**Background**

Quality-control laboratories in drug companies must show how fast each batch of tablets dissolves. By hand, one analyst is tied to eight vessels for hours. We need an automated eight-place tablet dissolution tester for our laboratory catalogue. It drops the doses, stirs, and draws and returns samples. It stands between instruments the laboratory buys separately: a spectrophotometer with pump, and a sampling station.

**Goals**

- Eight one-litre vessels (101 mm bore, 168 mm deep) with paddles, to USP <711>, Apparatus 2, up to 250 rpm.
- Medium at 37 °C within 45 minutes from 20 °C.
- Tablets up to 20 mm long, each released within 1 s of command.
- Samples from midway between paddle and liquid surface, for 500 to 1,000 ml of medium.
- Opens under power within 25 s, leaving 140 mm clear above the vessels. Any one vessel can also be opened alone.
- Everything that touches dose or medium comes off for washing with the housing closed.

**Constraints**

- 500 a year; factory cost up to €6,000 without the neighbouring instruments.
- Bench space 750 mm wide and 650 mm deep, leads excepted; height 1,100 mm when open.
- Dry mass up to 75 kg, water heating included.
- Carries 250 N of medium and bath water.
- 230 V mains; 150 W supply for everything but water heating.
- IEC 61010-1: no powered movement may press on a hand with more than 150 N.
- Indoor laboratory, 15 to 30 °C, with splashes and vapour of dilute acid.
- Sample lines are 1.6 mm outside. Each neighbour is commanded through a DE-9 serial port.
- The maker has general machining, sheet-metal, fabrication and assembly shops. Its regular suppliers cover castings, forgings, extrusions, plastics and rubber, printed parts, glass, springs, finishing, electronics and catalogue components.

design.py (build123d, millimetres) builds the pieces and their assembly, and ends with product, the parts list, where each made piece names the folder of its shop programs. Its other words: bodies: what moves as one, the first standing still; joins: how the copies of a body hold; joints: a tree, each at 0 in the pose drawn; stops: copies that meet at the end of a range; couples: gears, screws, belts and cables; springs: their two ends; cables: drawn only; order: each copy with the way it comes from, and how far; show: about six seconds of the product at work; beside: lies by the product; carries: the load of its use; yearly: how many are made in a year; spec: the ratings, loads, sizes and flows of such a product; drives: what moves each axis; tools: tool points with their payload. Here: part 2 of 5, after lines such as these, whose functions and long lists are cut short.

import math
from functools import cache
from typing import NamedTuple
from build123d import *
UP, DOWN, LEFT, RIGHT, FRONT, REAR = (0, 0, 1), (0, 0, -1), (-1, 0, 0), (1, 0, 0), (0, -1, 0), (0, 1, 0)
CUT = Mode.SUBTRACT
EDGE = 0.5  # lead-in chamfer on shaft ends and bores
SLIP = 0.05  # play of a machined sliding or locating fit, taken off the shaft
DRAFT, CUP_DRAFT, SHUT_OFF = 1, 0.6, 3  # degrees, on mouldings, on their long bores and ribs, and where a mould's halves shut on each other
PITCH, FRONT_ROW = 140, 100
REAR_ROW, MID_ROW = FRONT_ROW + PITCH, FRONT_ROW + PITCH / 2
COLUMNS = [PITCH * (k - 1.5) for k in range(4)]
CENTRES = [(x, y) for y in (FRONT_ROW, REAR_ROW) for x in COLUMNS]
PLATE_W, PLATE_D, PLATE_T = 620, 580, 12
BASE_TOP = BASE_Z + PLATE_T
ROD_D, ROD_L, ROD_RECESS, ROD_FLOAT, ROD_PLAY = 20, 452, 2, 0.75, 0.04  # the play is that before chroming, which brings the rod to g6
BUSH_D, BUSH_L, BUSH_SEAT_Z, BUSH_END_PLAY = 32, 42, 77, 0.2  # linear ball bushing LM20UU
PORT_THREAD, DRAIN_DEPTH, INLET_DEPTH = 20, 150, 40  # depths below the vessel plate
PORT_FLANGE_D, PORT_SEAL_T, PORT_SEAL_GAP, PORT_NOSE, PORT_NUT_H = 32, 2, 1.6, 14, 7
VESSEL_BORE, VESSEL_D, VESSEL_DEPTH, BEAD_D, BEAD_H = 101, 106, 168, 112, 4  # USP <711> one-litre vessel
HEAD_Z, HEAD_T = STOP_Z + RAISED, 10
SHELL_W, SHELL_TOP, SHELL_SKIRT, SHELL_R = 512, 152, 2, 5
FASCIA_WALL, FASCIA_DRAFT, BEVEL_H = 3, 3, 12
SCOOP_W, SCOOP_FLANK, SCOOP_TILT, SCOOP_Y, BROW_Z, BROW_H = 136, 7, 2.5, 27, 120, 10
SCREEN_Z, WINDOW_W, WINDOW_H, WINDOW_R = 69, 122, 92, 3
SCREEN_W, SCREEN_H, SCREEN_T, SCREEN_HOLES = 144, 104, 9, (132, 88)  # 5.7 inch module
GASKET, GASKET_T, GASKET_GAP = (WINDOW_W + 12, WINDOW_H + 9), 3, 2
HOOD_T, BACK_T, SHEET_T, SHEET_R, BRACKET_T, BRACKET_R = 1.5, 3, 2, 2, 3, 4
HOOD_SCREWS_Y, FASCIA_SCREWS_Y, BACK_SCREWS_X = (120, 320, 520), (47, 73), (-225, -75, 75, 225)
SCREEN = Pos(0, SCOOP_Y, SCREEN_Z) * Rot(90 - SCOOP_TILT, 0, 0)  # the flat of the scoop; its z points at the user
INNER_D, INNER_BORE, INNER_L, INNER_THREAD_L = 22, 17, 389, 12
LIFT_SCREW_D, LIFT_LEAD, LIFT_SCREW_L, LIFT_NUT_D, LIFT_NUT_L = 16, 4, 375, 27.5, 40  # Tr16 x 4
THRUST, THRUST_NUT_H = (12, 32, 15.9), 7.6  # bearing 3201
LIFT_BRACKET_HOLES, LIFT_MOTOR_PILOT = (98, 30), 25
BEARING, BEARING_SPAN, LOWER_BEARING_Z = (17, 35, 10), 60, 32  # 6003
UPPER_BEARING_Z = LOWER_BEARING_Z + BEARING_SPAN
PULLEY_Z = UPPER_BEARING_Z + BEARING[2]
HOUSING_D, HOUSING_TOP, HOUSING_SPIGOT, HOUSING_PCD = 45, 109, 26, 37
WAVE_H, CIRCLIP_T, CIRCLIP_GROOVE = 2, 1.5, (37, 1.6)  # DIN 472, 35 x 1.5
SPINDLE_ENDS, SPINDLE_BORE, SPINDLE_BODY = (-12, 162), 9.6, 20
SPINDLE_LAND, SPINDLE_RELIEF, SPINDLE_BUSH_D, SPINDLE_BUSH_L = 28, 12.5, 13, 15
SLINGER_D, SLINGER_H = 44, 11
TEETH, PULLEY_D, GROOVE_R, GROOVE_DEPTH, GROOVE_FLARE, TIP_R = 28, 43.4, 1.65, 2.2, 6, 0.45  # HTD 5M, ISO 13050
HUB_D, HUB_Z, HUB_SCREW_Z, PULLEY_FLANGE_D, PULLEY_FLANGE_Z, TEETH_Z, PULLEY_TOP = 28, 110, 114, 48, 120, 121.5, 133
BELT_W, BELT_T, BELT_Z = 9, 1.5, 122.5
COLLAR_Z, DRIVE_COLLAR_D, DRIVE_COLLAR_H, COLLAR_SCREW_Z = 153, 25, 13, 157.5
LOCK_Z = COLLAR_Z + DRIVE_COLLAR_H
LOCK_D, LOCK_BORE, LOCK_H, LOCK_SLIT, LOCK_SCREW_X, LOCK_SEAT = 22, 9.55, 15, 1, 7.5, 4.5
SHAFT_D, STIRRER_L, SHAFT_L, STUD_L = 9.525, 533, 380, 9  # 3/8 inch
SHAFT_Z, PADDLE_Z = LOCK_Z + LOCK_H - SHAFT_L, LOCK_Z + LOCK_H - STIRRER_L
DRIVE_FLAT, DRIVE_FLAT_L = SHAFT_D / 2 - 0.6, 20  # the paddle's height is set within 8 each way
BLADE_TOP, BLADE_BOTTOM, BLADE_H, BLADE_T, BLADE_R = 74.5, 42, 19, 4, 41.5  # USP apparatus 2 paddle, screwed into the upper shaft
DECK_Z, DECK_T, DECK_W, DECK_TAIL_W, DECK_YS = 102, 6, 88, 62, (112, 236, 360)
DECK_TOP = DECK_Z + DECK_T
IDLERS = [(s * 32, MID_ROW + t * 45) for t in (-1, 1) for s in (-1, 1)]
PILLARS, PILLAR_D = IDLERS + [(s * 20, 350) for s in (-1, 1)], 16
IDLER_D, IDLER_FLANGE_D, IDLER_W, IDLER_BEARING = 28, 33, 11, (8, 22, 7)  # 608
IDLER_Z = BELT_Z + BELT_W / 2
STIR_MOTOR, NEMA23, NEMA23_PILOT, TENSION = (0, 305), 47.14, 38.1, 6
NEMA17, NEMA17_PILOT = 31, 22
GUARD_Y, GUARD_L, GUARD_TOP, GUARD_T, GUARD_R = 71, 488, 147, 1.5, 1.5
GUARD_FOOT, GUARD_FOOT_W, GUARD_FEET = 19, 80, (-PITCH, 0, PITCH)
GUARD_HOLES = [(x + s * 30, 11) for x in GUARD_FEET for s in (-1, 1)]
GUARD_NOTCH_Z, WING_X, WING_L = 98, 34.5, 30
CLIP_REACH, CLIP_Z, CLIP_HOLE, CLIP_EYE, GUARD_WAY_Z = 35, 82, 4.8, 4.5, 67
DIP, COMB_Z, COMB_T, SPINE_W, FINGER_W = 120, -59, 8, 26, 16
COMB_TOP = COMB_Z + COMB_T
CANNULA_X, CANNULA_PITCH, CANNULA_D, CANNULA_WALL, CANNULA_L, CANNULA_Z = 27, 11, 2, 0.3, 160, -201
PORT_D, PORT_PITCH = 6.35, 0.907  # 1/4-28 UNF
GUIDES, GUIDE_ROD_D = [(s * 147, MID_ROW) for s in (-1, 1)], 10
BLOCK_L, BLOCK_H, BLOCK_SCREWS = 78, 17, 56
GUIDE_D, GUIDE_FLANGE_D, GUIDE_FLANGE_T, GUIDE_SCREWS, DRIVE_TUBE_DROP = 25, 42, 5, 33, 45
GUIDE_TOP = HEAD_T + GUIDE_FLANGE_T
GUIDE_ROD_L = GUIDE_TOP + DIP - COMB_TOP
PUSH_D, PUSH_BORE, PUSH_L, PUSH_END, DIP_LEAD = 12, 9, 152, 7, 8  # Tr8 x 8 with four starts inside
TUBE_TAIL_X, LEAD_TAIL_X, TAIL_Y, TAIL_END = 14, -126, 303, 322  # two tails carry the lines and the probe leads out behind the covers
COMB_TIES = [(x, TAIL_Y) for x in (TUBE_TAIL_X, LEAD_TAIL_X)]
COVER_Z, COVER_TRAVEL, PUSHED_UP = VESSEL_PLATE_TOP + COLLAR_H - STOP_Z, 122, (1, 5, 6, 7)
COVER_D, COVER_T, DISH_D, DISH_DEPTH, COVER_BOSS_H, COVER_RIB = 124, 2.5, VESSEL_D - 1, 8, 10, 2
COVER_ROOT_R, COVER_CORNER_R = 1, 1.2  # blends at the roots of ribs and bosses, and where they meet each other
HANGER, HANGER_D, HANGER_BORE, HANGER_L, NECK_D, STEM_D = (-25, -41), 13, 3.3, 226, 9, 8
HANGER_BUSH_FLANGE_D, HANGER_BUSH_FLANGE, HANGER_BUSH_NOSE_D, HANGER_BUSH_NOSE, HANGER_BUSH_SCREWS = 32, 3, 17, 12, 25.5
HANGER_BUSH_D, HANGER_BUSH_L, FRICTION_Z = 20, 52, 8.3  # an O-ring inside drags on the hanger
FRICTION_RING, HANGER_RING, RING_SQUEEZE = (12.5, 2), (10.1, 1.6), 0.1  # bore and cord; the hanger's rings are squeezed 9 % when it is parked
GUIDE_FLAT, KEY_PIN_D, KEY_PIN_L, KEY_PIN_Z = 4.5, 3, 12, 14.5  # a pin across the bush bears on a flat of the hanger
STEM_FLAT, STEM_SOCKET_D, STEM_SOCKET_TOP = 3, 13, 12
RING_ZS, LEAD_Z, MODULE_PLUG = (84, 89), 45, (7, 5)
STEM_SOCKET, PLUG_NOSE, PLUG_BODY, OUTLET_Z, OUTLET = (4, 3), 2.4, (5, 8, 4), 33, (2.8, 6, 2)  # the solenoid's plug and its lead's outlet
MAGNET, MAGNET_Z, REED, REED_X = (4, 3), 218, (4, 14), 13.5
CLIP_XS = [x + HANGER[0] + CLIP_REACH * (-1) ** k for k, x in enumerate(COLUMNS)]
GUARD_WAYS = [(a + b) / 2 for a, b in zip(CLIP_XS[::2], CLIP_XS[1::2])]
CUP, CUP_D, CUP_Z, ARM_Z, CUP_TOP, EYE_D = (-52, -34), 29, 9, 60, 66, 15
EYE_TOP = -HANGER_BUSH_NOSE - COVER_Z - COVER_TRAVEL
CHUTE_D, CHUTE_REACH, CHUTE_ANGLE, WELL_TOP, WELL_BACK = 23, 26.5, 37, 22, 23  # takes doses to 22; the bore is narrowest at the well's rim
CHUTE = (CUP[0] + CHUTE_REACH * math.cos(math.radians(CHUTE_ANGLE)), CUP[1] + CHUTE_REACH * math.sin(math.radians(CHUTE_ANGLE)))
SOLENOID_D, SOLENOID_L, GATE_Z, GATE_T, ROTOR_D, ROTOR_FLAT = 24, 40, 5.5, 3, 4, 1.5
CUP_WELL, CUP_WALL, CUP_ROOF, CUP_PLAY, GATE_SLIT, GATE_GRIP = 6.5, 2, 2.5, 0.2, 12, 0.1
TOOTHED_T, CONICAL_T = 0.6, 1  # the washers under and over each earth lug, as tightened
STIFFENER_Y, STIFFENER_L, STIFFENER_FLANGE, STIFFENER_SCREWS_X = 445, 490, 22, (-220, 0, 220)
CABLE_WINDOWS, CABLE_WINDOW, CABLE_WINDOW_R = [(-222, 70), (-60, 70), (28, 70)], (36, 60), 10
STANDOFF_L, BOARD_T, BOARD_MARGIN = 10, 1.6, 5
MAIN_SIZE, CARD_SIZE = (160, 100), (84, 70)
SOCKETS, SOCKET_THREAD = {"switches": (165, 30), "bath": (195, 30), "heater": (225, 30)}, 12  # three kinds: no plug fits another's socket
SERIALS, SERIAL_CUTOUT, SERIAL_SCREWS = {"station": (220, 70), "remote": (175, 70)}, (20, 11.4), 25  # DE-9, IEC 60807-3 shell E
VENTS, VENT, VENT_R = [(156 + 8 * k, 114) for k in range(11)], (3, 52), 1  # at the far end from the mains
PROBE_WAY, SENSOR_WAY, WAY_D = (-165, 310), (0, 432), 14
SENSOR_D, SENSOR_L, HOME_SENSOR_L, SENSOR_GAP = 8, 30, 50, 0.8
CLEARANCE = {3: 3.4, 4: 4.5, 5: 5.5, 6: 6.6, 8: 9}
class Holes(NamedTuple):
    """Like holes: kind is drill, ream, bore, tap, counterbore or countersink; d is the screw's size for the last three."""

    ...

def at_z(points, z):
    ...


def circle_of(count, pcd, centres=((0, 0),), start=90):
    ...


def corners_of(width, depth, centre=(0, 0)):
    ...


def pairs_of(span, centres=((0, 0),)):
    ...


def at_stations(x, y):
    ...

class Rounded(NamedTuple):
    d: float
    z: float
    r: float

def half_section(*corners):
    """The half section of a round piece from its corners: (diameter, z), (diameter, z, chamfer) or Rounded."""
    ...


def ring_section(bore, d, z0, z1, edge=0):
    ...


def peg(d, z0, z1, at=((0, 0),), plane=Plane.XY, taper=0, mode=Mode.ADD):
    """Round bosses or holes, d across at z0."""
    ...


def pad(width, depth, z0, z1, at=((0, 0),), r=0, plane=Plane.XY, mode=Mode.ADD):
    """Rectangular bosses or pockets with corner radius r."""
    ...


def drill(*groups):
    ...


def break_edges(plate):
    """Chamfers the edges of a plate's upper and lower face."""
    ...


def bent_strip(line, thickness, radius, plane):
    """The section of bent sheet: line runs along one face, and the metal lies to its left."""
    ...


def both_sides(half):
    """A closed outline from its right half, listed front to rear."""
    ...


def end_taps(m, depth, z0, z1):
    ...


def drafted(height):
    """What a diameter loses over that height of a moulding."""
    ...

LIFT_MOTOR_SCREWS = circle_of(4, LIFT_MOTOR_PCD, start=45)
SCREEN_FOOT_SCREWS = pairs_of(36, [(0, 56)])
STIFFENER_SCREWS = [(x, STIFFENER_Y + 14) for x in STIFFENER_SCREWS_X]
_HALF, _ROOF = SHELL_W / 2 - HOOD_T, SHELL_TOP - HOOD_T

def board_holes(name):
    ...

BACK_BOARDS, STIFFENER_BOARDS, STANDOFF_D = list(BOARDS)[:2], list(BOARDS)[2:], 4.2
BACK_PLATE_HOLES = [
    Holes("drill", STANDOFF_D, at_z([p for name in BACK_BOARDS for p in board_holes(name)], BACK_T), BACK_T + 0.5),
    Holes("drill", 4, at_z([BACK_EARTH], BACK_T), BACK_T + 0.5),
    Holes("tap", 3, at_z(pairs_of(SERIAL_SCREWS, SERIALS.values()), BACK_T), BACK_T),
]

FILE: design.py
def make_back_plate():
    low, high = -SHELL_SKIRT, _ROOF - 0.5
    with BuildPart() as plate:
        pad(2 * _HALF - 1, high - low, 0, BACK_T, [(0, (high + low) / 2)], r=4)
        pad(*VENT, 0, BACK_T, VENTS, r=VENT_R, mode=CUT)
        break_edges(plate)
        peg(CLEARANCE[4], 0, BACK_T, [(x, HEAD_T / 2) for x in BACK_SCREWS_X], mode=CUT)
        peg(SOCKET_THREAD + 0.5, 0, BACK_T, SOCKETS.values(), mode=CUT)
        pad(*SERIAL_CUTOUT, 0, BACK_T, SERIALS.values(), r=2, mode=CUT)
        drill(*BACK_PLATE_HOLES)
    return plate.part


STIFFENER_LINE = [(STIFFENER_Y + STIFFENER_FLANGE, HEAD_T + SHEET_T), (STIFFENER_Y + SHEET_T, HEAD_T + SHEET_T),
                  (STIFFENER_Y + SHEET_T, _ROOF - 0.5), (STIFFENER_Y + SHEET_T - STIFFENER_FLANGE, _ROOF - 0.5)]
STIFFENER_HOLES = Holes("drill", STANDOFF_D, [(x, STIFFENER_Y, z) for name in STIFFENER_BOARDS for x, z in board_holes(name)], SHEET_T + 0.5, REAR)


def make_stiffener():
    web = Plane.XZ.offset(-STIFFENER_Y)
    with BuildPart() as stiffener:
        extrude(bent_strip(STIFFENER_LINE, SHEET_T, SHEET_R, Plane.YZ), STIFFENER_L / 2, both=True)
        peg(CLEARANCE[4], HEAD_T, HEAD_T + SHEET_T, STIFFENER_SCREWS, mode=CUT)
        pad(*CABLE_WINDOW, -SHEET_T, 0, CABLE_WINDOWS, r=CABLE_WINDOW_R, plane=web, mode=CUT)
        drill(STIFFENER_HOLES)
    return stiffener.part


SCREEN_FRONT = -FASCIA_WALL - GASKET_GAP
SCREEN_BACK = SCREEN_FRONT - SCREEN_T
_TIP = (SCREEN * Pos(0, SCREEN_H / 2, SCREEN_BACK)).position
SCREEN_BRACKET_LINE = [(_TIP.Y, _TIP.Z), (_TIP.Y - (_TIP.Z - HEAD_T) * math.tan(math.radians(SCOOP_TILT)), HEAD_T), (SCREEN_FOOT_SCREWS[0][1] + 8, HEAD_T)]
SCREEN_FOOT_W = 56


def make_screen_bracket():
    with BuildPart() as bracket:
        extrude(bent_strip(SCREEN_BRACKET_LINE, BRACKET_T, BRACKET_R, Plane.YZ), SCREEN_W / 2, both=True)
        pad(SCREEN_W, 40, -60, 60, [(s * (SCREEN_W + SCREEN_FOOT_W) / 2, -SCREEN_H / 2 - 18) for s in (-1, 1)], plane=Plane(SCREEN), mode=CUT)
        peg(CLEARANCE[3], SCREEN_BACK - BRACKET_T, SCREEN_BACK, corners_of(*SCREEN_HOLES), Plane(SCREEN), mode=CUT)
        pad(60, 50, SCREEN_BACK - BRACKET_T, SCREEN_BACK, r=8, plane=Plane(SCREEN), mode=CUT)
        peg(CLEARANCE[4], HEAD_T, HEAD_T + BRACKET_T, SCREEN_FOOT_SCREWS, mode=CUT)
    return bracket.part


def make_screen_gasket():
    with BuildPart() as gasket:
        pad(*GASKET, 0, GASKET_T, r=WINDOW_R)
        pad(WINDOW_W, WINDOW_H, 0, GASKET_T, r=WINDOW_R, mode=CUT)
    return gasket.part


def bare_board(size):
    with BuildPart() as board:
        pad(*size, 0, BOARD_T, r=3)
        peg(3.2, 0, BOARD_T, corners_of(size[0] - 2 * BOARD_MARGIN, size[1] - 2 * BOARD_MARGIN), mode=CUT)
    return board.part


def make_main_board():
    return bare_board(MAIN_SIZE)


def make_lift_board():
    return bare_board(CARD_SIZE)


def make_spindle_board():
    return bare_board(CARD_SIZE)


def make_cannula_board():
    return bare_board(CARD_SIZE)


def make_temperature_board():
    return bare_board(CARD_SIZE)


# ------------------------------------------------------------------ spindles and stirrers

HOUSING_HOLES = Holes("tap", 4, at_z(circle_of(3, HOUSING_PCD), HEAD_T), 12, UP, blind=True)
CIRCLIP_Z, HOUSING_BORE = PULLEY_Z + WAVE_H, 20


def make_spindle_housing():
    seat, (groove, width), spigot = BEARING[1], CIRCLIP_GROOVE, HOUSING_SPIGOT - SLIP
    groove_top = CIRCLIP_Z + CIRCLIP_T
    with BuildPart() as housing:
        revolve(half_section((HOUSING_BORE, HEAD_T - 6), (spigot, HEAD_T - 6, EDGE), (spigot, HEAD_T), (HOUSING_D, HEAD_T, EDGE), (HOUSING_D, HOUSING_TOP, EDGE),
                             (seat, HOUSING_TOP, 1), (seat, groove_top), (groove, groove_top), (groove, groove_top - width), (seat, groove_top - width),
                             (seat, LOWER_BEARING_Z), (30, LOWER_BEARING_Z), (30, LOWER_BEARING_Z - 2), (HOUSING_BORE, LOWER_BEARING_Z - 2)), Axis.Z)
        drill(HOUSING_HOLES)
    return housing.part


def make_bearing_spacer():
    """Stays short of the upper bearing, so that the wave washer's load passes through the balls."""
    with BuildPart() as spacer:
        revolve(ring_section(30, BEARING[1] - 0.2, LOWER_BEARING_Z + BEARING[2], UPPER_BEARING_Z - 0.2, 0.3), Axis.Z)
    return spacer.part


SEAT_D, JOURNAL_D, FLAT_L = BEARING[0] + 0.01, BEARING[0] - SLIP, 10
SPINDLE_FLAT = JOURNAL_D / 2 - 0.6
SPINDLE_HOLE = Holes("drill", CLEARANCE[4], [(0, -JOURNAL_D / 2, COLLAR_SCREW_Z)], 5, REAR)


def make_spindle():
    """The shaft slides in two short lands, one reamed in the top and one a bush in the bottom; the bore between them is relieved."""
    (low, high), shoulder = SPINDLE_ENDS, LOWER_BEARING_Z + BEARING[2]
    land, seat, cone = high - SPINDLE_LAND, low + SPINDLE_BUSH_L, 0.3 * (SPINDLE_RELIEF - SPINDLE_BORE)
    with BuildPart() as spindle:
        revolve(half_section((SPINDLE_BORE, land), (SPINDLE_RELIEF, land - cone), (SPINDLE_RELIEF, seat), (SPINDLE_BUSH_D, seat),
                             (SPINDLE_BUSH_D, low, EDGE), (JOURNAL_D, low, EDGE), (JOURNAL_D, LOWER_BEARING_Z), (SEAT_D, LOWER_BEARING_Z), (SEAT_D, shoulder),
                             (SPINDLE_BODY, shoulder), (SPINDLE_BODY, UPPER_BEARING_Z), (SEAT_D, UPPER_BEARING_Z), (SEAT_D, PULLEY_Z), (JOURNAL_D, PULLEY_Z),
                             (JOURNAL_D, high, EDGE), (SPINDLE_BORE, high, EDGE)), Axis.Z)
        pad(SPINDLE_BODY, FLAT_L, SPINDLE_FLAT, SPINDLE_BODY, [(0, HUB_SCREW_Z)], plane=Plane.XZ, mode=CUT)
        drill(SPINDLE_HOLE)
    return spindle.part


def make_spindle_bush():
    """Is set in with retaining compound: a press would swell the spindle's thin ground journal."""
    with BuildPart() as bush:
        revolve(ring_section(SPINDLE_BORE, SPINDLE_BUSH_D - 0.03, 0, SPINDLE_BUSH_L, 0.3), Axis.Z)
    return bush.part


def make_slinger():
    """A cup that turns with the spindle: it keeps vapour from the bearings, and grease from the vessel."""
    bore, wall, grip = JOURNAL_D - 0.45, 2, 7
    hub, slope = bore + 2 * wall, drafted(SLINGER_H - wall)
    with BuildPart() as slinger:
        revolve(half_section((bore, 0), Rounded(SLINGER_D - drafted(SLINGER_H), 0, 1.5), (SLINGER_D, SLINGER_H), (SLINGER_D - 2 * wall, SLINGER_H),
                             Rounded(SLINGER_D - 2 * wall - slope, wall, 1), Rounded(hub + slope, wall, 1), (hub, grip), (bore, grip, EDGE)), Axis.Z)
    return slinger.part


def make_pulley_spacer():
    """Stands on the upper bearing's inner ring, and sets the pulley's height."""
    with BuildPart() as spacer:
        revolve(ring_section(BEARING[0] + 0.2, 21, PULLEY_Z, HUB_Z, 0.3), Axis.Z)
    return spacer.part


MOTOR_SHAFT_D, SHAFT_FLAT = 8, 3.5
COLLAR_HOLE = Holes("tap", 4, [(0, -DRIVE_COLLAR_D / 2, COLLAR_SCREW_Z)], 4.5, REAR)


def make_drive_collar():
    """Its set screw passes through the spindle's wall, and drives the shaft."""
    with BuildPart() as collar:
        revolve(half_section((BEARING[0], COLLAR_Z, EDGE), (DRIVE_COLLAR_D, COLLAR_Z, EDGE), (DRIVE_COLLAR_D, LOCK_Z, 1), (10, LOCK_Z),
                             (10, SPINDLE_ENDS[1]), (BEARING[0], SPINDLE_ENDS[1])), Axis.Z)
        drill(COLLAR_HOLE)
    return collar.part


LOCK_HOLES = [
    Holes("counterbore", 3, [(LOCK_SCREW_X, -LOCK_D / 2, LOCK_H / 2)], LOCK_D / 2, REAR, blind=True, seat=LOCK_D / 2 - LOCK_SEAT),
    Holes("tap", 3, [(LOCK_SCREW_X, 0, LOCK_H / 2)], 9.5, REAR),
]


def make_locking_ring():
    with BuildPart() as ring:
        revolve(ring_section(LOCK_BORE, LOCK_D, 0, LOCK_H, EDGE), Axis.Z)
        pad(LOCK_D / 2, LOCK_SLIT, 0, LOCK_H, [(LOCK_D / 4 + 1, 0)], mode=CUT)
        drill(*LOCK_HOLES)
    return ring.part


SHAFT_HOLE = Holes("tap", 6, [(0, 0, 0)], STUD_L + 2, UP, blind=True)


def make_upper_shaft():
    """The collar's set screw bears on a flat, where its mark stays clear of the spindle's bore."""
    with BuildPart() as shaft:
        revolve(half_section((0, 0), (SHAFT_D, 0, 0.3), (SHAFT_D, SHAFT_L, 1), (0, SHAFT_L)), Axis.Z)
        pad(SHAFT_D, DRIVE_FLAT_L, DRIVE_FLAT, SHAFT_D, [(0, COLLAR_SCREW_Z - SHAFT_Z)], plane=Plane.XZ, mode=CUT)
        drill(SHAFT_HOLE)
    return shaft.part


STEM_L, STUD_RELIEF = STIRRER_L - SHAFT_L, (4.6, 2)


def make_paddle_stem():
    relief, width = STUD_RELIEF
    with BuildPart() as stem:
        revolve(half_section((0, 0), (SHAFT_D, 0, EDGE), (SHAFT_D, STEM_L, 0.3), (relief, STEM_L), (relief, STEM_L + width), (6, STEM_L + width),
                             (6, STEM_L + STUD_L, 0.7), (0, STEM_L + STUD_L)), Axis.Z)
        pad(2 * SHAFT_D, BLADE_T + 0.1, 0, BLADE_H, mode=CUT)
    return stem.part


def make_paddle_blade():
    with BuildPart() as blade:
        with BuildSketch() as outline:
            with BuildLine():
                Line((-BLADE_BOTTOM / 2, 0), (BLADE_BOTTOM / 2, 0))
                RadiusArc((BLADE_BOTTOM / 2, 0), (BLADE_TOP / 2 + 0.7, BLADE_H), -BLADE_R)
                Line((BLADE_TOP / 2 + 0.7, BLADE_H), (-BLADE_TOP / 2 - 0.7, BLADE_H))
                RadiusArc((-BLADE_TOP / 2 - 0.7, BLADE_H), (-BLADE_BOTTOM / 2, 0), -BLADE_R)
            make_face()
            fillet(outline.vertices().group_by(Axis.Y)[-1], 1.2)
        extrude(amount=BLADE_T)
    return blade.part


# ------------------------------------------------------------------ drive deck

DECK_HOLES = [
    Holes("drill", CLEARANCE[5], at_z(PILLARS, DECK_T), DECK_T),
    Holes("drill", CLEARANCE[3], at_z(corners_of(NEMA17, NEMA17, (0, MID_ROW)), DECK_T), DECK_T),
    Holes("bore", NEMA17_PILOT + 0.2, [(0, MID_ROW, DECK_T)], DECK_T, seat=EDGE),
]
STIR_MOTOR_SCREWS = corners_of(NEMA23, NEMA23, STIR_MOTOR)


def make_drive_deck():
    """The stirrer motor slides in slots to tension the belt."""
    front, waist, rear = DECK_YS
    with BuildPart() as deck:
        with BuildSketch() as outline:
            Polygon(*both_sides([(DECK_W / 2, front), (DECK_W / 2, waist - 10), (DECK_TAIL_W / 2, waist + 10), (DECK_TAIL_W / 2, rear)]), align=None)
            fillet(outline.vertices(), 8)
            with Locations(STIR_MOTOR):
                SlotCenterToCenter(TENSION, NEMA23_PILOT + 0.3, rotation=90, mode=CUT)
            with Locations(*STIR_MOTOR_SCREWS):
                SlotCenterToCenter(TENSION, CLEARANCE[4], rotation=90, mode=CUT)
        extrude(amount=DECK_T)
        drill(*DECK_HOLES)
    return deck.part


PILLAR_HOLES = end_taps(5, 14, HEAD_T, DECK_Z)


def make_pillar():
    with BuildPart() as pillar:
        revolve(ring_section(0, PILLAR_D, HEAD_T, DECK_Z, EDGE), Axis.Z)
        drill(*PILLAR_HOLES)
    return pillar.part


IDLER_SEAT_Z = IDLER_Z - IDLER_BEARING[2] / 2
IDLER_TOP = IDLER_SEAT_Z + IDLER_BEARING[2]


def make_idler_stud():
    journal, top = IDLER_BEARING[0] - 0.01, IDLER_TOP - 0.2
    with BuildPart() as stud:
        revolve(half_section((5.2, DECK_TOP), (PILLAR_D, DECK_TOP, EDGE), (PILLAR_D, IDLER_SEAT_Z - 5, EDGE), (11, IDLER_SEAT_Z - 5), (11, IDLER_SEAT_Z),
                             (journal, IDLER_SEAT_Z), (journal, top, 0.3), (5.2, top)), Axis.Z)
    return stud.part


def make_idler():
    """Runs on the back of the belt, and keeps it on the pulleys; it hangs on its bearing by a lip."""
    tread, rim, seat = IDLER_W / 2, IDLER_W / 2 + 1.5, IDLER_BEARING[1] - 0.09
    with BuildPart() as idler:
        revolve(half_section((seat, -rim, EDGE), (IDLER_FLANGE_D, -rim), (IDLER_FLANGE_D, -tread), (IDLER_D, -tread), (IDLER_D, tread), (IDLER_FLANGE_D, tread),
                             (IDLER_FLANGE_D, rim), (19, rim), (19, IDLER_BEARING[2] / 2), (seat, IDLER_BEARING[2] / 2)), Axis.Z)
    return idler.part


GUARD_LINE, GUARD_RELIEF = [(0, GUARD_TOP), (0, HEAD_T), (GUARD_FOOT, HEAD_T)], GUARD_R + 1
WING_LINE = [(WING_X, -WING_L), (WING_X, 0), (WING_X + GUARD_RELIEF, 0)]


def guard_wall(ways):
    """Stands between the belt and a row of hangers, on feet that reach in between the spindle housings."""
    low = HEAD_T + GUARD_T + GUARD_RELIEF
    with BuildPart() as wall:
        pad(GUARD_L, GUARD_TOP - low, -GUARD_T, 0, [(0, (GUARD_TOP + low) / 2)], r=3, plane=Plane.XZ)
        for x in GUARD_FEET:
            extrude(bent_strip(GUARD_LINE, GUARD_T, GUARD_R, Plane.YZ.offset(x)), GUARD_FOOT_W / 2, both=True)
        peg(CLEARANCE[4], HEAD_T, HEAD_T + GUARD_T, GUARD_HOLES, mode=CUT)
        peg(CLIP_HOLE, -GUARD_T, 0, [(x, CLIP_Z) for x in CLIP_XS], Plane.XZ, mode=CUT)
        peg(WAY_D, -GUARD_T, 0, [(x, GUARD_WAY_Z) for x in ways], Plane.XZ, mode=CUT)
    return wall.part


def make_front_guard():
    """The screen's lead passes through its middle."""
    return guard_wall([*GUARD_WAYS, 0])


def make_rear_guard():
    """Deck and belt pass through a notch, whose two wings shield the motor's pulley."""
    wing_z = GUARD_NOTCH_Z + 4
    with BuildPart() as guard:
        add(guard_wall(GUARD_WAYS))
        pad(2 * (WING_X + GUARD_RELIEF), 2 * GUARD_T, GUARD_NOTCH_Z, GUARD_TOP, mode=CUT)
        wing = extrude(bent_strip(WING_LINE, GUARD_T, GUARD_R, Plane.XY.offset(wing_z)), GUARD_TOP - wing_z, dir=UP, mode=Mode.PRIVATE)
        add(wing)
        mirror(wing, Plane.YZ)
    return guard.part


# ------------------------------------------------------------------ sampling manifold

SAMPLE_PORTS, PROBE_PORTS, RETURN_PORTS = (at_stations(CANNULA_X, k * CANNULA_PITCH) for k in (-1, 0, 1))
COMB_HOLES = [
    Holes("tap", PORT_D, at_z(SAMPLE_PORTS + PROBE_PORTS + RETURN_PORTS, COMB_T), COMB_T, fine=PORT_PITCH),
    Holes("tap", PUSH_D, [(0, MID_ROW, COMB_T)], COMB_T, fine=1),
    Holes("tap", 4, at_z(COMB_TIES, COMB_T), COMB_T),
    Holes("drill", CLEARANCE[5], at_z(GUIDES, COMB_T), COMB_T),
    Holes("drill", CLEARANCE[4], at_z(pairs_of(BLOCK_SCREWS, GUIDES), COMB_T), COMB_T),
]


def make_comb():
    reach = PITCH / 2 + CANNULA_PITCH + FINGER_W / 2
    with BuildPart() as comb:
        with BuildSketch() as outline:
            with Locations((0, MID_ROW)):
                Rectangle(2 * (COLUMNS[-1] + CANNULA_X) + FINGER_W, SPINE_W)
            with Locations(*[(x, MID_ROW + math.copysign(reach / 2, y - MID_ROW)) for x, y in PROBE_PORTS]):
                Rectangle(FINGER_W, reach)
            with Locations(*[(x, (MID_ROW + TAIL_END) / 2) for x, _ in COMB_TIES]):
                Rectangle(FINGER_W - 4, TAIL_END - MID_ROW)
            fillet(outline.vertices(), 5)
        extrude(amount=COMB_T)
        break_edges(comb)
        drill(*COMB_HOLES)
    return comb.part


BLOCK_HOLES = [Holes("tap", 4, at_z(pairs_of(BLOCK_SCREWS), 0), 10, UP, blind=True), Holes("ream", GUIDE_ROD_D, [(0, 0, 0)], BLOCK_H, UP, seat=EDGE)]


def make_rod_block():
    """Holds a guide rod square to the comb, and is the manifold's upper stop."""
    with BuildPart() as block:
        pad(BLOCK_L, SPINE_W, 0, BLOCK_H)
        drill(*BLOCK_HOLES)
    return block.part


GUIDE_ROD_HOLES = end_taps(5, 11, 0, GUIDE_ROD_L)


def make_guide_rod():
    with BuildPart() as rod:
        revolve(ring_section(0, GUIDE_ROD_D - SLIP, 0, GUIDE_ROD_L, EDGE), Axis.Z)
        drill(*GUIDE_ROD_HOLES)
    return rod.part


GUIDE_HOLES = Holes("drill", CLEARANCE[3], at_z(pairs_of(GUIDE_SCREWS), GUIDE_TOP), GUIDE_FLANGE_T)
GUIDE_BORE, DRIVE_TUBE_BORE = GUIDE_ROD_D + 0.1, 18


def hanging_tube(bore, end):
    with BuildPart() as tube:
        revolve(half_section((bore, end, EDGE), (GUIDE_D - 0.1, end, 1), (GUIDE_D - 0.1, HEAD_T), (GUIDE_FLANGE_D, HEAD_T), (GUIDE_FLANGE_D, GUIDE_TOP, EDGE),
                             (bore, GUIDE_TOP, EDGE)), Axis.Z)
        drill(GUIDE_HOLES)
    return tube.part


def make_guide_tube():
    return hanging_tube(GUIDE_BORE, COMB_TOP + BLOCK_H)


def make_drive_tube():
    return hanging_tube(DRIVE_TUBE_BORE, -DRIVE_TUBE_DROP)


def make_push_tube():
    with BuildPart() as tube:
        revolve(half_section((PUSH_BORE, 0), (PUSH_D, 0, 0.6), (PUSH_D, PUSH_L, 0.6), (PUSH_BORE, PUSH_L)), Axis.Z)
    return tube.part


def make_cannula():
    with BuildPart() as cannula:
        revolve(ring_section(CANNULA_D - 2 * CANNULA_WALL, CANNULA_D, 0, CANNULA_L), Axis.Z)
    return cannula.part


# ------------------------------------------------------------------ dose modules

# A module is moved by its cup, 28 from the hanger, with about 10 N, and parked with 30. The bush guides 32 of the hanger when it hangs and 64 when it is parked,
# so at a friction of 0.3 it slides under any push within 53 and 106 of its axis; the manifold, at 66, would only push a parked one down.
# For washing, one screw frees the cover; the cup then slides off the hanger once its plug is pulled, the gate pulls off, and a second screw frees the solenoid.
# The key pin lies within its bush, so hanger and bush leave the head plate together.


def o_ring_groove(root, cord, z):
    """Root diameter and ends of a groove."""
    return root, z - 0.65 * cord, z + 0.65 * cord


HANGER_SLIDE, KEY_PIN_Y = HANGER_D + 0.1, GUIDE_FLAT + SLIP + KEY_PIN_D / 2
FRICTION_GROOVE = o_ring_groove(HANGER_D + 2 * FRICTION_RING[1] * (1 - RING_SQUEEZE), FRICTION_RING[1], FRICTION_Z)
HANGER_BUSH_HOLES = [
    Holes("drill", CLEARANCE[3], [(0, s * HANGER_BUSH_SCREWS / 2, -HANGER_BUSH_FLANGE) for s in (-1, 1)], HANGER_BUSH_FLANGE, UP),
    Holes("drill", KEY_PIN_D - 0.1, [(HANGER_BUSH_D / 2, KEY_PIN_Y, KEY_PIN_Z)], HANGER_BUSH_D, LEFT),
]


def make_hanger_bush():
    """Its two screws clock it, and with it the cover about the stirrer's shaft."""
    seat, low, flange = HANGER_BUSH_D - SLIP, -HANGER_BUSH_NOSE, -HANGER_BUSH_FLANGE
    with BuildPart() as bush:
        revolve(half_section((HANGER_SLIDE, low, EDGE), (HANGER_BUSH_NOSE_D, low, EDGE), (HANGER_BUSH_NOSE_D, flange), (HANGER_BUSH_FLANGE_D, flange, EDGE),
                             (HANGER_BUSH_FLANGE_D, 0), (seat, 0), (seat, HANGER_BUSH_L, EDGE), (HANGER_SLIDE, HANGER_BUSH_L, EDGE)), Axis.Z)
        revolve(ring_section(0, *FRICTION_GROOVE), Axis.Z, mode=CUT)
        drill(*HANGER_BUSH_HOLES)
    return bush.part


TO_CUP = Vector(*CUP) - Vector(*HANGER)
HANGER_GROOVES = [o_ring_groove(HANGER_RING[0] + 0.1, HANGER_RING[1], z) for z in RING_ZS]
FLAT_TOP = KEY_PIN_Z + KEY_PIN_D / 2 - COVER_Z  # this end of the flat hangs on the pin
HANGER_FLATS = [(GUIDE_FLAT, FLAT_TOP - COVER_TRAVEL - KEY_PIN_D - 1, FLAT_TOP), (STEM_FLAT, COVER_T, STEM_SOCKET_TOP + 1)]
HANGER_TAP = Holes("tap", 4, [(0, 0, COVER_T)], 9, UP)
HANGER_HOLES = [
    Holes("drill", STEM_SOCKET[0] + 0.1, [tuple(TO_CUP.normalized() * STEM_D / 2 + Vector(0, 0, LEAD_Z))], STEM_D / 2, tuple(-TO_CUP.normalized())),
    Holes("bore", MAGNET[0] + 0.1, [(HANGER_D / 2, 0, MAGNET_Z)], MAGNET[1] + 0.5, LEFT, blind=True),  # a flat floor, clear of the wires' bore
]
HANGER_NECK, PLUG_SEAT = NECK_D - SLIP, (MODULE_PLUG[0] + 0.1, HANGER_L - MODULE_PLUG[1])

def make_hanger():
    """The post on which cover and cup hang. Two wires in its bore join a socket in the stem to one in the top; the long flat keys it in the bush, the short one in the cover."""
    socket, floor = PLUG_SEAT
    with BuildPart() as hanger:
        revolve(half_section((HANGER_BORE, COVER_T), (STEM_D, COVER_T, 0.3), (STEM_D, ARM_Z - 2), (HANGER_NECK, ARM_Z - 0.5), (HANGER_NECK, EYE_TOP),
                             (HANGER_D, EYE_TOP, EDGE), (HANGER_D, HANGER_L, EDGE), (socket, HANGER_L, EDGE), (socket, floor), (HANGER_BORE, floor)), Axis.Z)
        for root, low, high in HANGER_GROOVES:
            revolve(ring_section(root, HANGER_D, low, high), Axis.Z, mode=CUT)
        for flat, low, high in HANGER_FLATS:
            pad(HANGER_D, HANGER_D, low, high, [(0, flat + HANGER_D / 2)], mode=CUT)
        drill(HANGER_TAP, *HANGER_HOLES)
    return hanger.part


CANNULA_SLOT, SLOT_FLARE, SHAFT_EYE, DOSE_HOLE, SCREW_WELL = (2 * CANNULA_PITCH + 9, 9), 2, 14, CHUTE_D + 2, 9
DISH_FLOOR_D, RIM_H = DISH_D - 2 * DISH_DEPTH, 2 * COVER_T
CUP_KEY = Vector(*CUP) - TO_CUP.normalized() * (SOLENOID_D / 2 + 2)  # a rib ends here, in the slot of the cup's barrel
CUP_REST = [Vector(*CUP) - TO_CUP.normalized().rotate(Axis.Z, angle) * (SOLENOID_D / 2 + 1.5) for angle in (-13, 13)]  # and one across it holds the cup up
COVER_ROOT, RIB_TOP, CUP_KEY_W = 1 - DISH_DEPTH, CUP_Z - CUP_PLAY, 3.2
EYE_RIB_END = (3, -2)  # off centre, to leave room for the blends between this rib and the dose hole's collar
COVER_RIBS = [(HANGER, EYE_RIB_END, COVER_RIB), (HANGER, (CANNULA_X, -CANNULA_PITCH - 4), COVER_RIB), ((0, 0), (CANNULA_X, 0), COVER_RIB),
              (HANGER, CUP_KEY, CUP_KEY_W), (*CUP_REST, COVER_RIB)]  # ends, and width at the top


def cannula_slot(grow=0):
    with BuildSketch() as slot:
        with Locations((CANNULA_X, 0)):
            SlotOverall(CANNULA_SLOT[0] + grow, CANNULA_SLOT[1] + grow, rotation=90)
    return slot.sketch


def rib(start, end, width, z0, z1, taper=CUP_DRAFT):
    with BuildSketch(Plane.XY.offset(z0)) as outline:
        SlotCenterPoint((Vector(start) + Vector(end)) / 2, end, width)
    extrude(outline.sketch, abs(z1 - z0), dir=(0, 0, math.copysign(1, z1 - z0)), taper=taper)


def cover_frame():
    """The plan of the eye, the slot, the socket and their ribs at the root, with its inside corners rounded."""
    with BuildSketch(Plane.XY.offset(COVER_ROOT)) as plan:
        Circle(SHAFT_EYE / 2 + COVER_T)
        add(cannula_slot(2 * COVER_T))
        with Locations(HANGER):
            Circle((STEM_SOCKET_D + drafted(STEM_SOCKET_TOP - COVER_ROOT)) / 2)
        for start, end, width in COVER_RIBS:
            SlotCenterPoint((Vector(start) + Vector(end)) / 2, end, width + drafted(RIB_TOP - COVER_ROOT))
        offset(amount=COVER_CORNER_R)
        offset(amount=-COVER_CORNER_R)
    return plan.sketch


def make_cover():
    """Its cone centres it in the vessel's collar, and what condenses on it runs back. Ribs carry a push on the slot or the eye to the hanger's socket."""
    floor, rim, low, slant = COVER_T - DISH_DEPTH, COVER_D - 4, -DISH_DEPTH, 2 * COVER_T * math.tan(math.radians(22.5))
    lost = drafted(RIB_TOP - COVER_ROOT)
    with BuildPart() as cover:
        extrude(cover_frame(), RIB_TOP - COVER_ROOT, taper=DRAFT)
        peg(DOSE_HOLE + 4, COVER_ROOT, GATE_Z - 1, [CHUTE], taper=DRAFT)
        revolve(half_section((DISH_FLOOR_D - 2, low), (COVER_D, low), (COVER_D, 1), (DISH_D, 1)), Axis.Z, mode=CUT)
        revolve(half_section((0, low), (DISH_FLOOR_D, low), Rounded(DISH_D, 0, 1.5), (COVER_D, 0), (COVER_D - drafted(RIM_H), RIM_H), (rim, RIM_H),
                             Rounded(rim - drafted(COVER_T), COVER_T, 1), Rounded(DISH_D - slant, COVER_T, 2), Rounded(DISH_FLOOR_D - slant, floor, 1.5), (0, floor)), Axis.Z)
        walls = cover.faces().filter_by(lambda face: face.bounding_box().max.Z > COVER_T + 1 and face.bounding_box().size.X < DISH_D)
        fillet(walls.edges().filter_by(lambda edge: edge.bounding_box().max.Z < COVER_T + 0.1), COVER_ROOT_R)
        peg(SHAFT_EYE + 2 * COVER_T - lost, RIB_TOP, COVER_BOSS_H, taper=2 * DRAFT)
        extrude(Pos(0, 0, RIB_TOP) * cannula_slot(2 * COVER_T - lost), COVER_BOSS_H - RIB_TOP, taper=2 * DRAFT)
        peg(STEM_SOCKET_D + drafted(STEM_SOCKET_TOP - RIB_TOP), RIB_TOP, STEM_SOCKET_TOP, [HANGER], taper=2 * DRAFT)
        rib(HANGER, CUP_KEY, CUP_KEY_W, RIB_TOP, STEM_SOCKET_TOP - 1)
        peg(SHAFT_EYE, low, COVER_BOSS_H, taper=DRAFT, mode=CUT)
        extrude(Pos(0, 0, low) * cannula_slot(), DISH_DEPTH + COVER_BOSS_H, taper=DRAFT, mode=CUT)
        extrude(Pos(0, 0, low) * cannula_slot(2 * SLOT_FLARE), SLOT_FLARE + 0.5, taper=45, mode=CUT)
        peg(DOSE_HOLE, low, GATE_Z - 1, [CHUTE], taper=DRAFT, mode=CUT)
        peg(SCREW_WELL + drafted(DISH_DEPTH), low, 0, [HANGER], taper=DRAFT, mode=CUT)
        peg(CLEARANCE[4], 0, COVER_T, [HANGER], mode=CUT)
        extrude(Pos(*HANGER, COVER_T) * Rot(0, 0, 180) * d_shaft(STEM_D + 0.1, STEM_FLAT + SLIP), STEM_SOCKET_TOP, dir=UP, mode=CUT)
    return cover.part


LOBE_D, MOUTH_D, ARM_T, CUP_ROOT_R = CHUTE_D + 5.5, CHUTE_D + 5, 3, 1
ARM_RIB_T, ARM_RIB_Y, ARM_RIB_END, ARM_RIB_Z, ARM_RIB_TOP = 2, EYE_D / 2 - 1.8, 3, 56, CUP_TOP - 0.5  # the ribs end that far from the hanger's axis
CUP_EYE = Holes("ream", NECK_D, [(*HANGER, EYE_TOP)], EYE_TOP - ARM_Z)


def well_mouth():
    """The room over the tablet's well, where its wall is cut down toward the shaft. It widens upward all round, so that the mould shuts there on a slope."""
    back = Plane(Pos(*CUP, WELL_TOP) * Rot(0, 0, CHUTE_ANGLE) * Pos(WELL_BACK, 0) * Rot(0, 90 - SHUT_OFF, 0))
    with BuildPart() as mouth:
        peg(MOUTH_D, WELL_TOP, ARM_Z, [CHUTE], taper=-SHUT_OFF)
        peg(LOBE_D + 0.6, ARM_Z, CUP_TOP + 1, [CHUTE])
        split(bisect_by=back, keep=Keep.TOP)
    return mouth.part


def cup_room():
    """The half section of the barrel's inside: the solenoid's room, and over it a ring round the boss that it hangs from."""
    seat, roof = CUP_Z + SOLENOID_L, CUP_TOP - CUP_ROOF
    bore, boss, lost = SOLENOID_D + 0.9, CUP_WELL + 2 * CUP_WALL, drafted(roof - seat)
    return half_section((0, CUP_Z), (bore, CUP_Z), (SOLENOID_D + 0.06, seat), (SOLENOID_D - 1, seat), Rounded(SOLENOID_D - 1 - lost, roof, CUP_ROOF / 2),
                        Rounded(boss + lost, roof, CUP_ROOF / 2), (boss, seat), (0, seat))


def make_dose_cup():
    """The solenoid hangs in the barrel by a screw in its roof; the tablet waits on the gate in the well beside it, which widens downward."""
    arm, parting, seat = Plane((*HANGER, 0), x_dir=TO_CUP, z_dir=UP), Plane.XY.offset(ARM_Z), CUP_Z + SOLENOID_L

    def is_arm_root(edge):
        """In the arm's upper and lower channel, or where its free flank meets the barrel."""
        at, way = arm.to_local_coords(edge @ 0.5), edge % 0.5
        between = 0 < at.X < TO_CUP.length - CUP_D / 2 + 2 and ARM_RIB_Z + 0.1 < at.Z < ARM_RIB_TOP - 0.1
        return between and (abs(at.Y) < ARM_RIB_Y - ARM_RIB_T / 2 + 0.1 and edge.length > 2 and at.X > ARM_RIB_END + 0.1
                            or at.Y > ARM_RIB_Y and at.X > EYE_D / 2 and abs(way.Z) > 0.9)

    with BuildPart() as cup:
        with BuildSketch(parting, mode=Mode.PRIVATE) as plan:
            for d, centre in ((CUP_D, CUP), (LOBE_D, CHUTE)):
                with Locations(centre):
                    Circle(d / 2)
            fillet(plan.vertices().filter_by(lambda vertex: (vertex.center() - Vector(*CUP)).length < CUP_D / 2 + 0.1), CUP_ROOT_R)
        mirror(extrude(plan.sketch, ARM_Z - CUP_Z, dir=UP, taper=CUP_DRAFT, mode=Mode.PRIVATE), parting)
        extrude(plan.sketch, CUP_TOP - ARM_Z, dir=UP, taper=CUP_DRAFT)
        rib(HANGER, CUP, 2 * ARM_RIB_Y, ARM_Z, ARM_Z + ARM_T)
        with BuildSketch(arm.offset(ARM_Z), mode=Mode.PRIVATE) as ribs:
            with Locations(*[(ARM_RIB_END, side * ARM_RIB_Y) for side in (-1, 1)]):
                Rectangle(TO_CUP.length - ARM_RIB_END, ARM_RIB_T, align=(Align.MIN, Align.CENTER))
        extrude(ribs.sketch, ARM_Z - ARM_RIB_Z, dir=DOWN, taper=CUP_DRAFT)
        extrude(ribs.sketch, ARM_RIB_TOP - ARM_Z, dir=UP, taper=CUP_DRAFT)
        peg(EYE_D, ARM_Z, EYE_TOP, [HANGER], taper=DRAFT)
        fillet(cup.edges().filter_by(is_arm_root), CUP_ROOT_R)
        drill(CUP_EYE)
        revolve(Pos(*CUP) * cup_room(), Axis((*CUP, 0), UP), mode=CUT)
        peg(CUP_WELL, seat + CUP_WALL, CUP_TOP, [CUP], taper=-DRAFT, mode=CUT)
        peg(CLEARANCE[3], seat, seat + CUP_WALL, [CUP], mode=CUT)
        peg(CHUTE_D, WELL_TOP, CUP_Z, [CHUTE], taper=-DRAFT, mode=CUT)
        peg(CHUTE_D, WELL_TOP, CUP_TOP, [CHUTE], taper=-CUP_DRAFT, mode=CUT)
        add(well_mouth(), mode=CUT)
        with BuildSketch(Plane((*CUP, 0), x_dir=UP, z_dir=-TO_CUP)):
            Polygon((CUP_Z, -2), (LEAD_Z + 3, -1.5), (LEAD_Z + 3, 1.5), (CUP_Z, 2), align=None)
        extrude(amount=CUP_D, mode=CUT)
    return cup.part


def d_shaft(d, flat):
    with BuildSketch() as section:
        Circle(d / 2)
        with Locations((0, -flat - d / 2)):
            Rectangle(d, d, mode=CUT)
    return section.sketch


def make_gate():
    """Is pushed on the solenoid's flatted shaft, which its hub, slit right through, grips with two sprung jaws; the cover's rim lies 0.5 under the hub and keeps it on."""
    with BuildPart() as gate:
        with BuildSketch():
            SlotCenterPoint((CHUTE_REACH / 2, 0), (0, 0), 10)
            with Locations((CHUTE_REACH, 0)):
                Circle(CHUTE_D / 2 + 1.5)
            add(d_shaft(ROTOR_D - GATE_GRIP, ROTOR_FLAT - GATE_GRIP / 2), mode=CUT)
            SlotCenterPoint((0, 0), (GATE_SLIT, 0), 1.2, mode=CUT)
        extrude(amount=GATE_T)
    return gate.part


# ------------------------------------------------------------------ standard parts


def hex_socket(across, top, depth):
    with BuildSketch(Plane.XY.offset(top)) as socket:
        RegularPolygon(across / 2, 6, major_radius=False)
    extrude(socket.sketch, -depth, mode=CUT)


@cache
def make_cap_screw(m, length):
    head, key = {3: (5.5, 2.5), 4: (7, 3), 5: (8.5, 4), 8: (13, 6)}[m]
    with BuildPart() as screw:
        revolve(half_section((0, -length), (m, -length, m / 10), (m, 0), (head, 0), (head, m, m / 10), (0, m)), Axis.Z)
        hex_socket(key, m, m / 2)
    return screw.part


@cache
def make_button_screw(m, length):
    head, key = {3: (5.7, 2), 4: (7.6, 2.5)}[m]
    with BuildPart() as screw:
        revolve(half_section((0, -length), (m, -length, m / 10), (m, 0), (head, 0), (head, 0.1 * m), (0.82 * head, 0.36 * m), (0.5 * head, 0.55 * m),
                             (0, 0.55 * m)), Axis.Z)
        hex_socket(key, 0.55 * m, m / 3)
    return screw.part


def make_countersunk_screw(m, length):
    with BuildPart() as screw:
        revolve(half_section((0, -length), (m, -length, m / 10), (m, -0.62 * m), (2.24 * m, 0), (0, 0)), Axis.Z)
        hex_socket(2 * m / 3, 0, 0.4 * m)
    return screw.part


def make_set_screw(m, length):
    with BuildPart() as screw:
        revolve(half_section((0, -length), (m, -length, m / 8), (m, 0), (0, 0)), Axis.Z)
        hex_socket(m / 2, 0, m / 2)
    return screw.part


def make_hex_bolt(m, length, across, head):
    with BuildPart() as bolt:
        with BuildSketch():
            RegularPolygon(across / 2, 6, major_radius=False)
        extrude(amount=head)
        revolve(half_section((0, -length), (m, -length, 0.06 * m), (m, 0), (0, 0)), Axis.Z)
    return bolt.part


def make_nut(m, across, height):
    with BuildPart() as nut:
        with BuildSketch():
            RegularPolygon(across / 2, 6, major_radius=False)
            Circle(m / 2, mode=CUT)
        extrude(amount=height)
    return nut.part


def make_ring(bore, d, height, edge=0):
    """Washers, bushes, standoffs, sleeves and dowels."""
    with BuildPart() as ring:
        revolve(ring_section(bore, d, 0, height, edge), Axis.Z)
    return ring.part


def make_toothed_washer():
    """DIN 6797 A, as tightened: its teeth bite through coat and oxide."""
    with BuildPart() as washer:
        revolve(ring_section(4.3, 8, 0, TOOTHED_T), Axis.Z)
        peg(1.4, 0, TOOTHED_T, circle_of(8, 7.6), mode=CUT)
    return washer.part


def make_ball_bushing():
    with BuildPart() as bushing:
        revolve(ring_section(ROD_D, BUSH_D - 0.02, 0, BUSH_L, EDGE), Axis.Z)
        for z in (5.75, BUSH_L - 7.35):
            revolve(ring_section(30.5, BUSH_D, z, z + 1.6), Axis.Z, mode=CUT)
    return bushing.part


def make_inner_race(bore, d, width):
    return make_ring(bore, bore + 0.32 * (d - bore), width)


def make_outer_race(bore, d, width):
    return make_ring(bore + 0.32 * (d - bore) + 0.06, d, width)


def make_circlip(bore, d, thickness, lug_d, lug_pcd):
    """DIN 472, with the eyes for the pliers."""
    gap = 0.15 * d
    eyes = pairs_of(gap + lug_d, [(0, math.sqrt(lug_pcd**2 - (gap + lug_d) ** 2) / 2)])
    with BuildPart() as clip:
        revolve(ring_section(bore, d, 0, thickness), Axis.Z)
        pad(gap + lug_d, d, 0, thickness, [(0, d / 2)], mode=CUT)
        peg(lug_d, 0, thickness, eyes)
        peg(lug_d / 2, 0, thickness, eyes, mode=CUT)
    return clip.part


def make_wave_washer():
    return make_ring(28, 34.6, WAVE_H)


def make_shaft_nut(m, d, height):
    with BuildPart() as nut:
        revolve(ring_section(m, d, 0, height), Axis.Z)
        pad(3, 3, 0, height, circle_of(4, d), mode=CUT)
    return nut.part


def make_grommet(d, bore, grip, lip):
    with BuildPart() as grommet:
        revolve(half_section((bore, -lip), (d + 2 * lip, -lip), (d + 2 * lip, 0), (d, 0), (d, grip), (d + 2 * lip, grip), (d + 2 * lip, grip + lip), (bore, grip + lip)),
                Axis.Z)
    return grommet.part


def make_edging():
    """A rubber channel round a window in the stiffener."""
    width, height = CABLE_WINDOW
    with BuildPart() as edging:
        pad(width, height, 0, SHEET_T, r=CABLE_WINDOW_R)
        for z in (-1, SHEET_T):
            pad(width + 3, height + 3, z, z + 1, r=CABLE_WINDOW_R + 1.5)
        pad(width - 2, height - 2, -1, SHEET_T + 1, r=CABLE_WINDOW_R - 1, mode=CUT)
    return edging.part


def make_o_ring(bore, cord):
    with BuildPart() as ring:
        Torus((bore + cord) / 2, cord / 2)
    return ring.part


# ------------------------------------------------------------------ bought units


def make_foot():
    with BuildPart() as foot:
        revolve(half_section((0, 0), (34, 0, 1), (36, 6), (32, 10), (17, 16), (17, 21), (10, 21), (10, BASE_TOP + 5, 1), (0, BASE_TOP + 5)), Axis.Z)
        pad(1.6, 10, BASE_TOP + 2.5, BASE_TOP + 5, mode=CUT)
    return foot.part


def make_vessel():
    equator = VESSEL_BORE / 2 - VESSEL_DEPTH
    with BuildPart() as vessel:
        peg(BEAD_D, -BEAD_H, 0)
        for d, mode in ((VESSEL_D, Mode.ADD), (VESSEL_BORE, CUT)):
            with BuildSketch(Plane.XZ):
                with BuildLine():
                    Polyline((0, equator - d / 2), (0, 0), (d / 2, 0), (d / 2, equator))
                    RadiusArc((d / 2, equator), (0, equator - d / 2), d / 2)
                make_face()
            revolve(axis=Axis.Z, mode=mode)
    return vessel.part


PORT_REACH, BARB_L = 42, 45


def port_body(with_drain):
    """A bulkhead fitting on a bath wall, its hose tail to the rear; the tee carries the drain valve in front."""
    run, tail = Plane.YZ.offset(0).shift_origin((0, 0, PORT_REACH)), -1 if with_drain else 1
    with BuildPart() as port:
        revolve(half_section((0, -PORT_NOSE), (PORT_THREAD, -PORT_NOSE), (PORT_THREAD, PORT_SEAL_GAP), (PORT_FLANGE_D, PORT_SEAL_GAP), (PORT_FLANGE_D, 6), (21, 6),
                             (21, PORT_REACH), (0, PORT_REACH)), Axis.Z)
        peg(25, -14, 14, plane=run)
        peg(15, 0, tail * BARB_L, plane=run)
        peg(26, tail * 22, tail * 32, plane=run)
        if with_drain:
            for d, x0, x1 in ((18, 0, 80), (27, 24, 34), (28, 70, 105), (34, 105, 118)):
                peg(d, x0, x1, plane=run)
            peg(18, 108, 118, plane=run, mode=CUT)
        peg(11, -PORT_NOSE, PORT_REACH, mode=CUT)
        peg(12, -tail * 8, tail * BARB_L, plane=run, mode=CUT)
    return port.part


def make_drain_tee():
    return port_body(True)


def make_inlet_elbow():
    return port_body(False)


HEATER_SIZE, HEATER_LEG, HEATER_PORT = (285, 157, 109), 53, (60, 90)


def make_heater():
    width, depth, height = HEATER_SIZE
    with BuildPart() as heater:
        pad(width, depth, HEATER_LEG, HEATER_LEG + height, [(0, depth / 2)], r=12)
        fillet(heater.faces().sort_by(Axis.Z)[-1].edges(), 6)
        peg(24, 0, HEATER_LEG, corners_of(width - 50, depth - 40, (0, depth / 2)))
        peg(15, -width / 2 - 20, width / 2 + 20, [(HEATER_PORT[0] - 35, HEATER_PORT[1])], Plane.YZ)
    return heater.part


def make_bath_probe():
    with BuildPart() as probe:
        revolve(half_section((0, -120), (4, -120, 1), (4, -PLATE_T), (8, -PLATE_T), (8, 0), (12, 0), (12, 6), (7, 8), (6, 30), (0, 30)), Axis.Z)
    return probe.part


def make_sensor(length):
    with BuildPart() as sensor:
        revolve(ring_section(0, SENSOR_D, 0, length, EDGE), Axis.Z)
    return sensor.part


def make_lift_screw():
    shoulder = -THRUST[2]
    with BuildPart() as screw:
        revolve(half_section((0, -LIFT_SCREW_L), (LIFT_SCREW_D, -LIFT_SCREW_L, 2), (LIFT_SCREW_D, shoulder), (THRUST[0], shoulder), (THRUST[0], 9, EDGE),
                             (7.98, 9), (7.98, 27, EDGE), (0, 27)), Axis.Z)
        pad(8, 4, 14, 27, [(0, SHAFT_FLAT + 2)], mode=CUT)
    return screw.part


COUPLING_D, COUPLING_L, COUPLING_Z, COUPLING_SCREWS = 20, 25, 15, (5, 20)


def make_coupling():
    with BuildPart() as coupling:
        revolve(ring_section(MOTOR_SHAFT_D, COUPLING_D, 0, COUPLING_L, EDGE), Axis.Z)
        peg(4, -COUPLING_D, 0, [(0, z) for z in COUPLING_SCREWS], Plane.XZ, mode=CUT)
    return coupling.part


def lead_nut(d, screw, socket, depth, length):
    with BuildPart() as nut:
        revolve(half_section((socket, 0), (d, 0, EDGE), (d, length, EDGE), (screw + 0.1, length), (screw + 0.1, depth), (socket, depth)), Axis.Z)
    return nut.part


def make_lift_nut():
    return lead_nut(LIFT_NUT_D, LIFT_SCREW_D, INNER_D, INNER_THREAD_L, LIFT_NUT_L)


def make_dip_nut():
    return lead_nut(16, 8, PUSH_D, 8, 22)


def motor_face(pilot, screws, m):
    """Pilot, tapped holes and shaft way of a motor whose face is at z = 0, with its body below."""
    peg(pilot, 0, 2)
    peg(m, -8, 0, screws, mode=CUT)
    peg(MOTOR_SHAFT_D + 0.1, -15, 2, mode=CUT)
    peg(12.1, -15, -10, mode=CUT)


def make_lift_motor():
    with BuildPart() as motor:
        revolve(half_section((0, -92), (32, -92, 1), (32, -82), (38, -82, 1), (38, -36), (42, -36, 1), (42, 0, EDGE), (0, 0)), Axis.Z)
        motor_face(LIFT_MOTOR_PILOT, LIFT_MOTOR_SCREWS, 4)
    return motor.part


def make_stir_motor():
    with BuildPart() as motor:
        revolve(half_section((0, -86), (56, -86, 2), (56, -48, 1), (52, -48), (52, 0), (0, 0)), Axis.Z)
        pad(57, 57, -10, 0, r=4)
        motor_face(NEMA23_PILOT, corners_of(NEMA23, NEMA23), 4)
    return motor.part


def make_stepper():
    with BuildPart() as motor:
        pad(42, 42, -38, 0)
        chamfer(motor.edges().filter_by(Axis.Z), 3)
        motor_face(NEMA17_PILOT, corners_of(NEMA17, NEMA17), 3)
    return motor.part


def make_output_shaft(length, flat=0):
    with BuildPart() as shaft:
        revolve(ring_section(0, MOTOR_SHAFT_D - 0.02, -14.95, length, EDGE), Axis.Z)
        peg(12, -14.95, -10.05)
        if flat:
            pad(MOTOR_SHAFT_D, length - 4, flat, MOTOR_SHAFT_D, [(0, length / 2 + 2)], plane=Plane.XZ, mode=CUT)
    return shaft.part


def pulley_teeth():
    flare, centre = math.radians(GROOVE_FLARE), PULLEY_D / 2 - GROOVE_DEPTH + GROOVE_R
    x, y = centre - GROOVE_R * math.sin(flare), GROOVE_R * math.cos(flare)
    with BuildSketch() as groove:
        with BuildLine():
            ThreePointArc((x, y), (centre - GROOVE_R, 0), (x, -y))
            Polyline((x, -y), (x + 2, -y - 2 * math.tan(flare)), (x + 2, y + 2 * math.tan(flare)), (x, y))
        make_face()
    with BuildSketch() as teeth:
        Circle(PULLEY_D / 2)
        with PolarLocations(0, TEETH):
            add(groove.sketch, mode=CUT)
        fillet(teeth.vertices().filter_by(lambda v: math.hypot(v.X, v.Y) > PULLEY_D / 2 - 0.01), TIP_R)
    return teeth.sketch


def toothed_pulley(bore):
    """A stock pulley with two flanges, supplied bored and tapped."""
    with BuildPart() as pulley:
        revolve(half_section((0, HUB_Z), (HUB_D, HUB_Z, EDGE), (HUB_D, PULLEY_FLANGE_Z), (PULLEY_FLANGE_D, PULLEY_FLANGE_Z), (PULLEY_FLANGE_D, TEETH_Z),
                             (0, TEETH_Z)), Axis.Z)
        extrude(Pos(0, 0, TEETH_Z) * pulley_teeth(), PULLEY_TOP - TEETH_Z, dir=UP)
        peg(PULLEY_FLANGE_D, PULLEY_TOP, PULLEY_TOP + 1)
        drill(Holes("ream", bore, [(0, 0, HUB_Z)], PULLEY_TOP + 1 - HUB_Z, UP, seat=EDGE), Holes("tap", 4, [(0, -HUB_D / 2, HUB_SCREW_Z)], HUB_D / 2, REAR))
    return pulley.part


def make_spindle_pulley():
    return toothed_pulley(BEARING[0])


def make_motor_pulley():
    return toothed_pulley(MOTOR_SHAFT_D)


def belt_side(offset):
    """The belt's way round pulleys (to its left) and idlers (to its right), that far outside the tooth tips."""
    toothed, plain = PULLEY_D / 2 + offset, offset - BELT_T - IDLER_D / 2
    f1, f2, f3, f4, r1, r2, r3, r4 = ((c, toothed) for c in CENTRES)
    i1, i2, i3, i4 = ((c, plain) for c in IDLERS)
    wheels = [f1, f2, i1, i2, f3, f4, r4, r3, i4, (STIR_MOTOR, toothed), i3, r2, r1]
    spans = []
    for (a, ra), (b, rb) in zip(wheels, wheels[1:] + wheels[:1]):
        reach = Vector(b) - Vector(a)
        way = math.atan2(reach.Y, reach.X) + math.asin((ra - rb) / reach.length)
        right = Vector(math.sin(way), -math.cos(way))
        spans.append((Vector(a) + right * ra, Vector(b) + right * rb))
    with BuildSketch() as side:
        with BuildLine():
            for (start, end), (onward, _) in zip(spans, spans[1:] + spans[:1]):
                Line(start, end)
                TangentArc(end, onward, tangent=end - start)
        make_face()
    return side.sketch


def make_belt():
    with BuildPart() as belt:
        extrude(belt_side(BELT_T), BELT_W, dir=UP)
        extrude(belt_side(0), BELT_W, dir=UP, mode=CUT)
    return belt.part


FITTING_H, PUSH_ON_BORE, UNION_L, PROBE_PLUG = 8, CANNULA_D - 0.09, 16, (4.6, 12)
UNION_GRIP = CANNULA_Z + CANNULA_L - COMB_TOP


def make_fitting():
    with BuildPart() as fitting:
        revolve(half_section((CANNULA_D, -FITTING_H), (10, -FITTING_H, 1), (10, 0), (PORT_D, 0), (PORT_D, COMB_T, EDGE), (CANNULA_D, COMB_T)), Axis.Z)
    return fitting.part
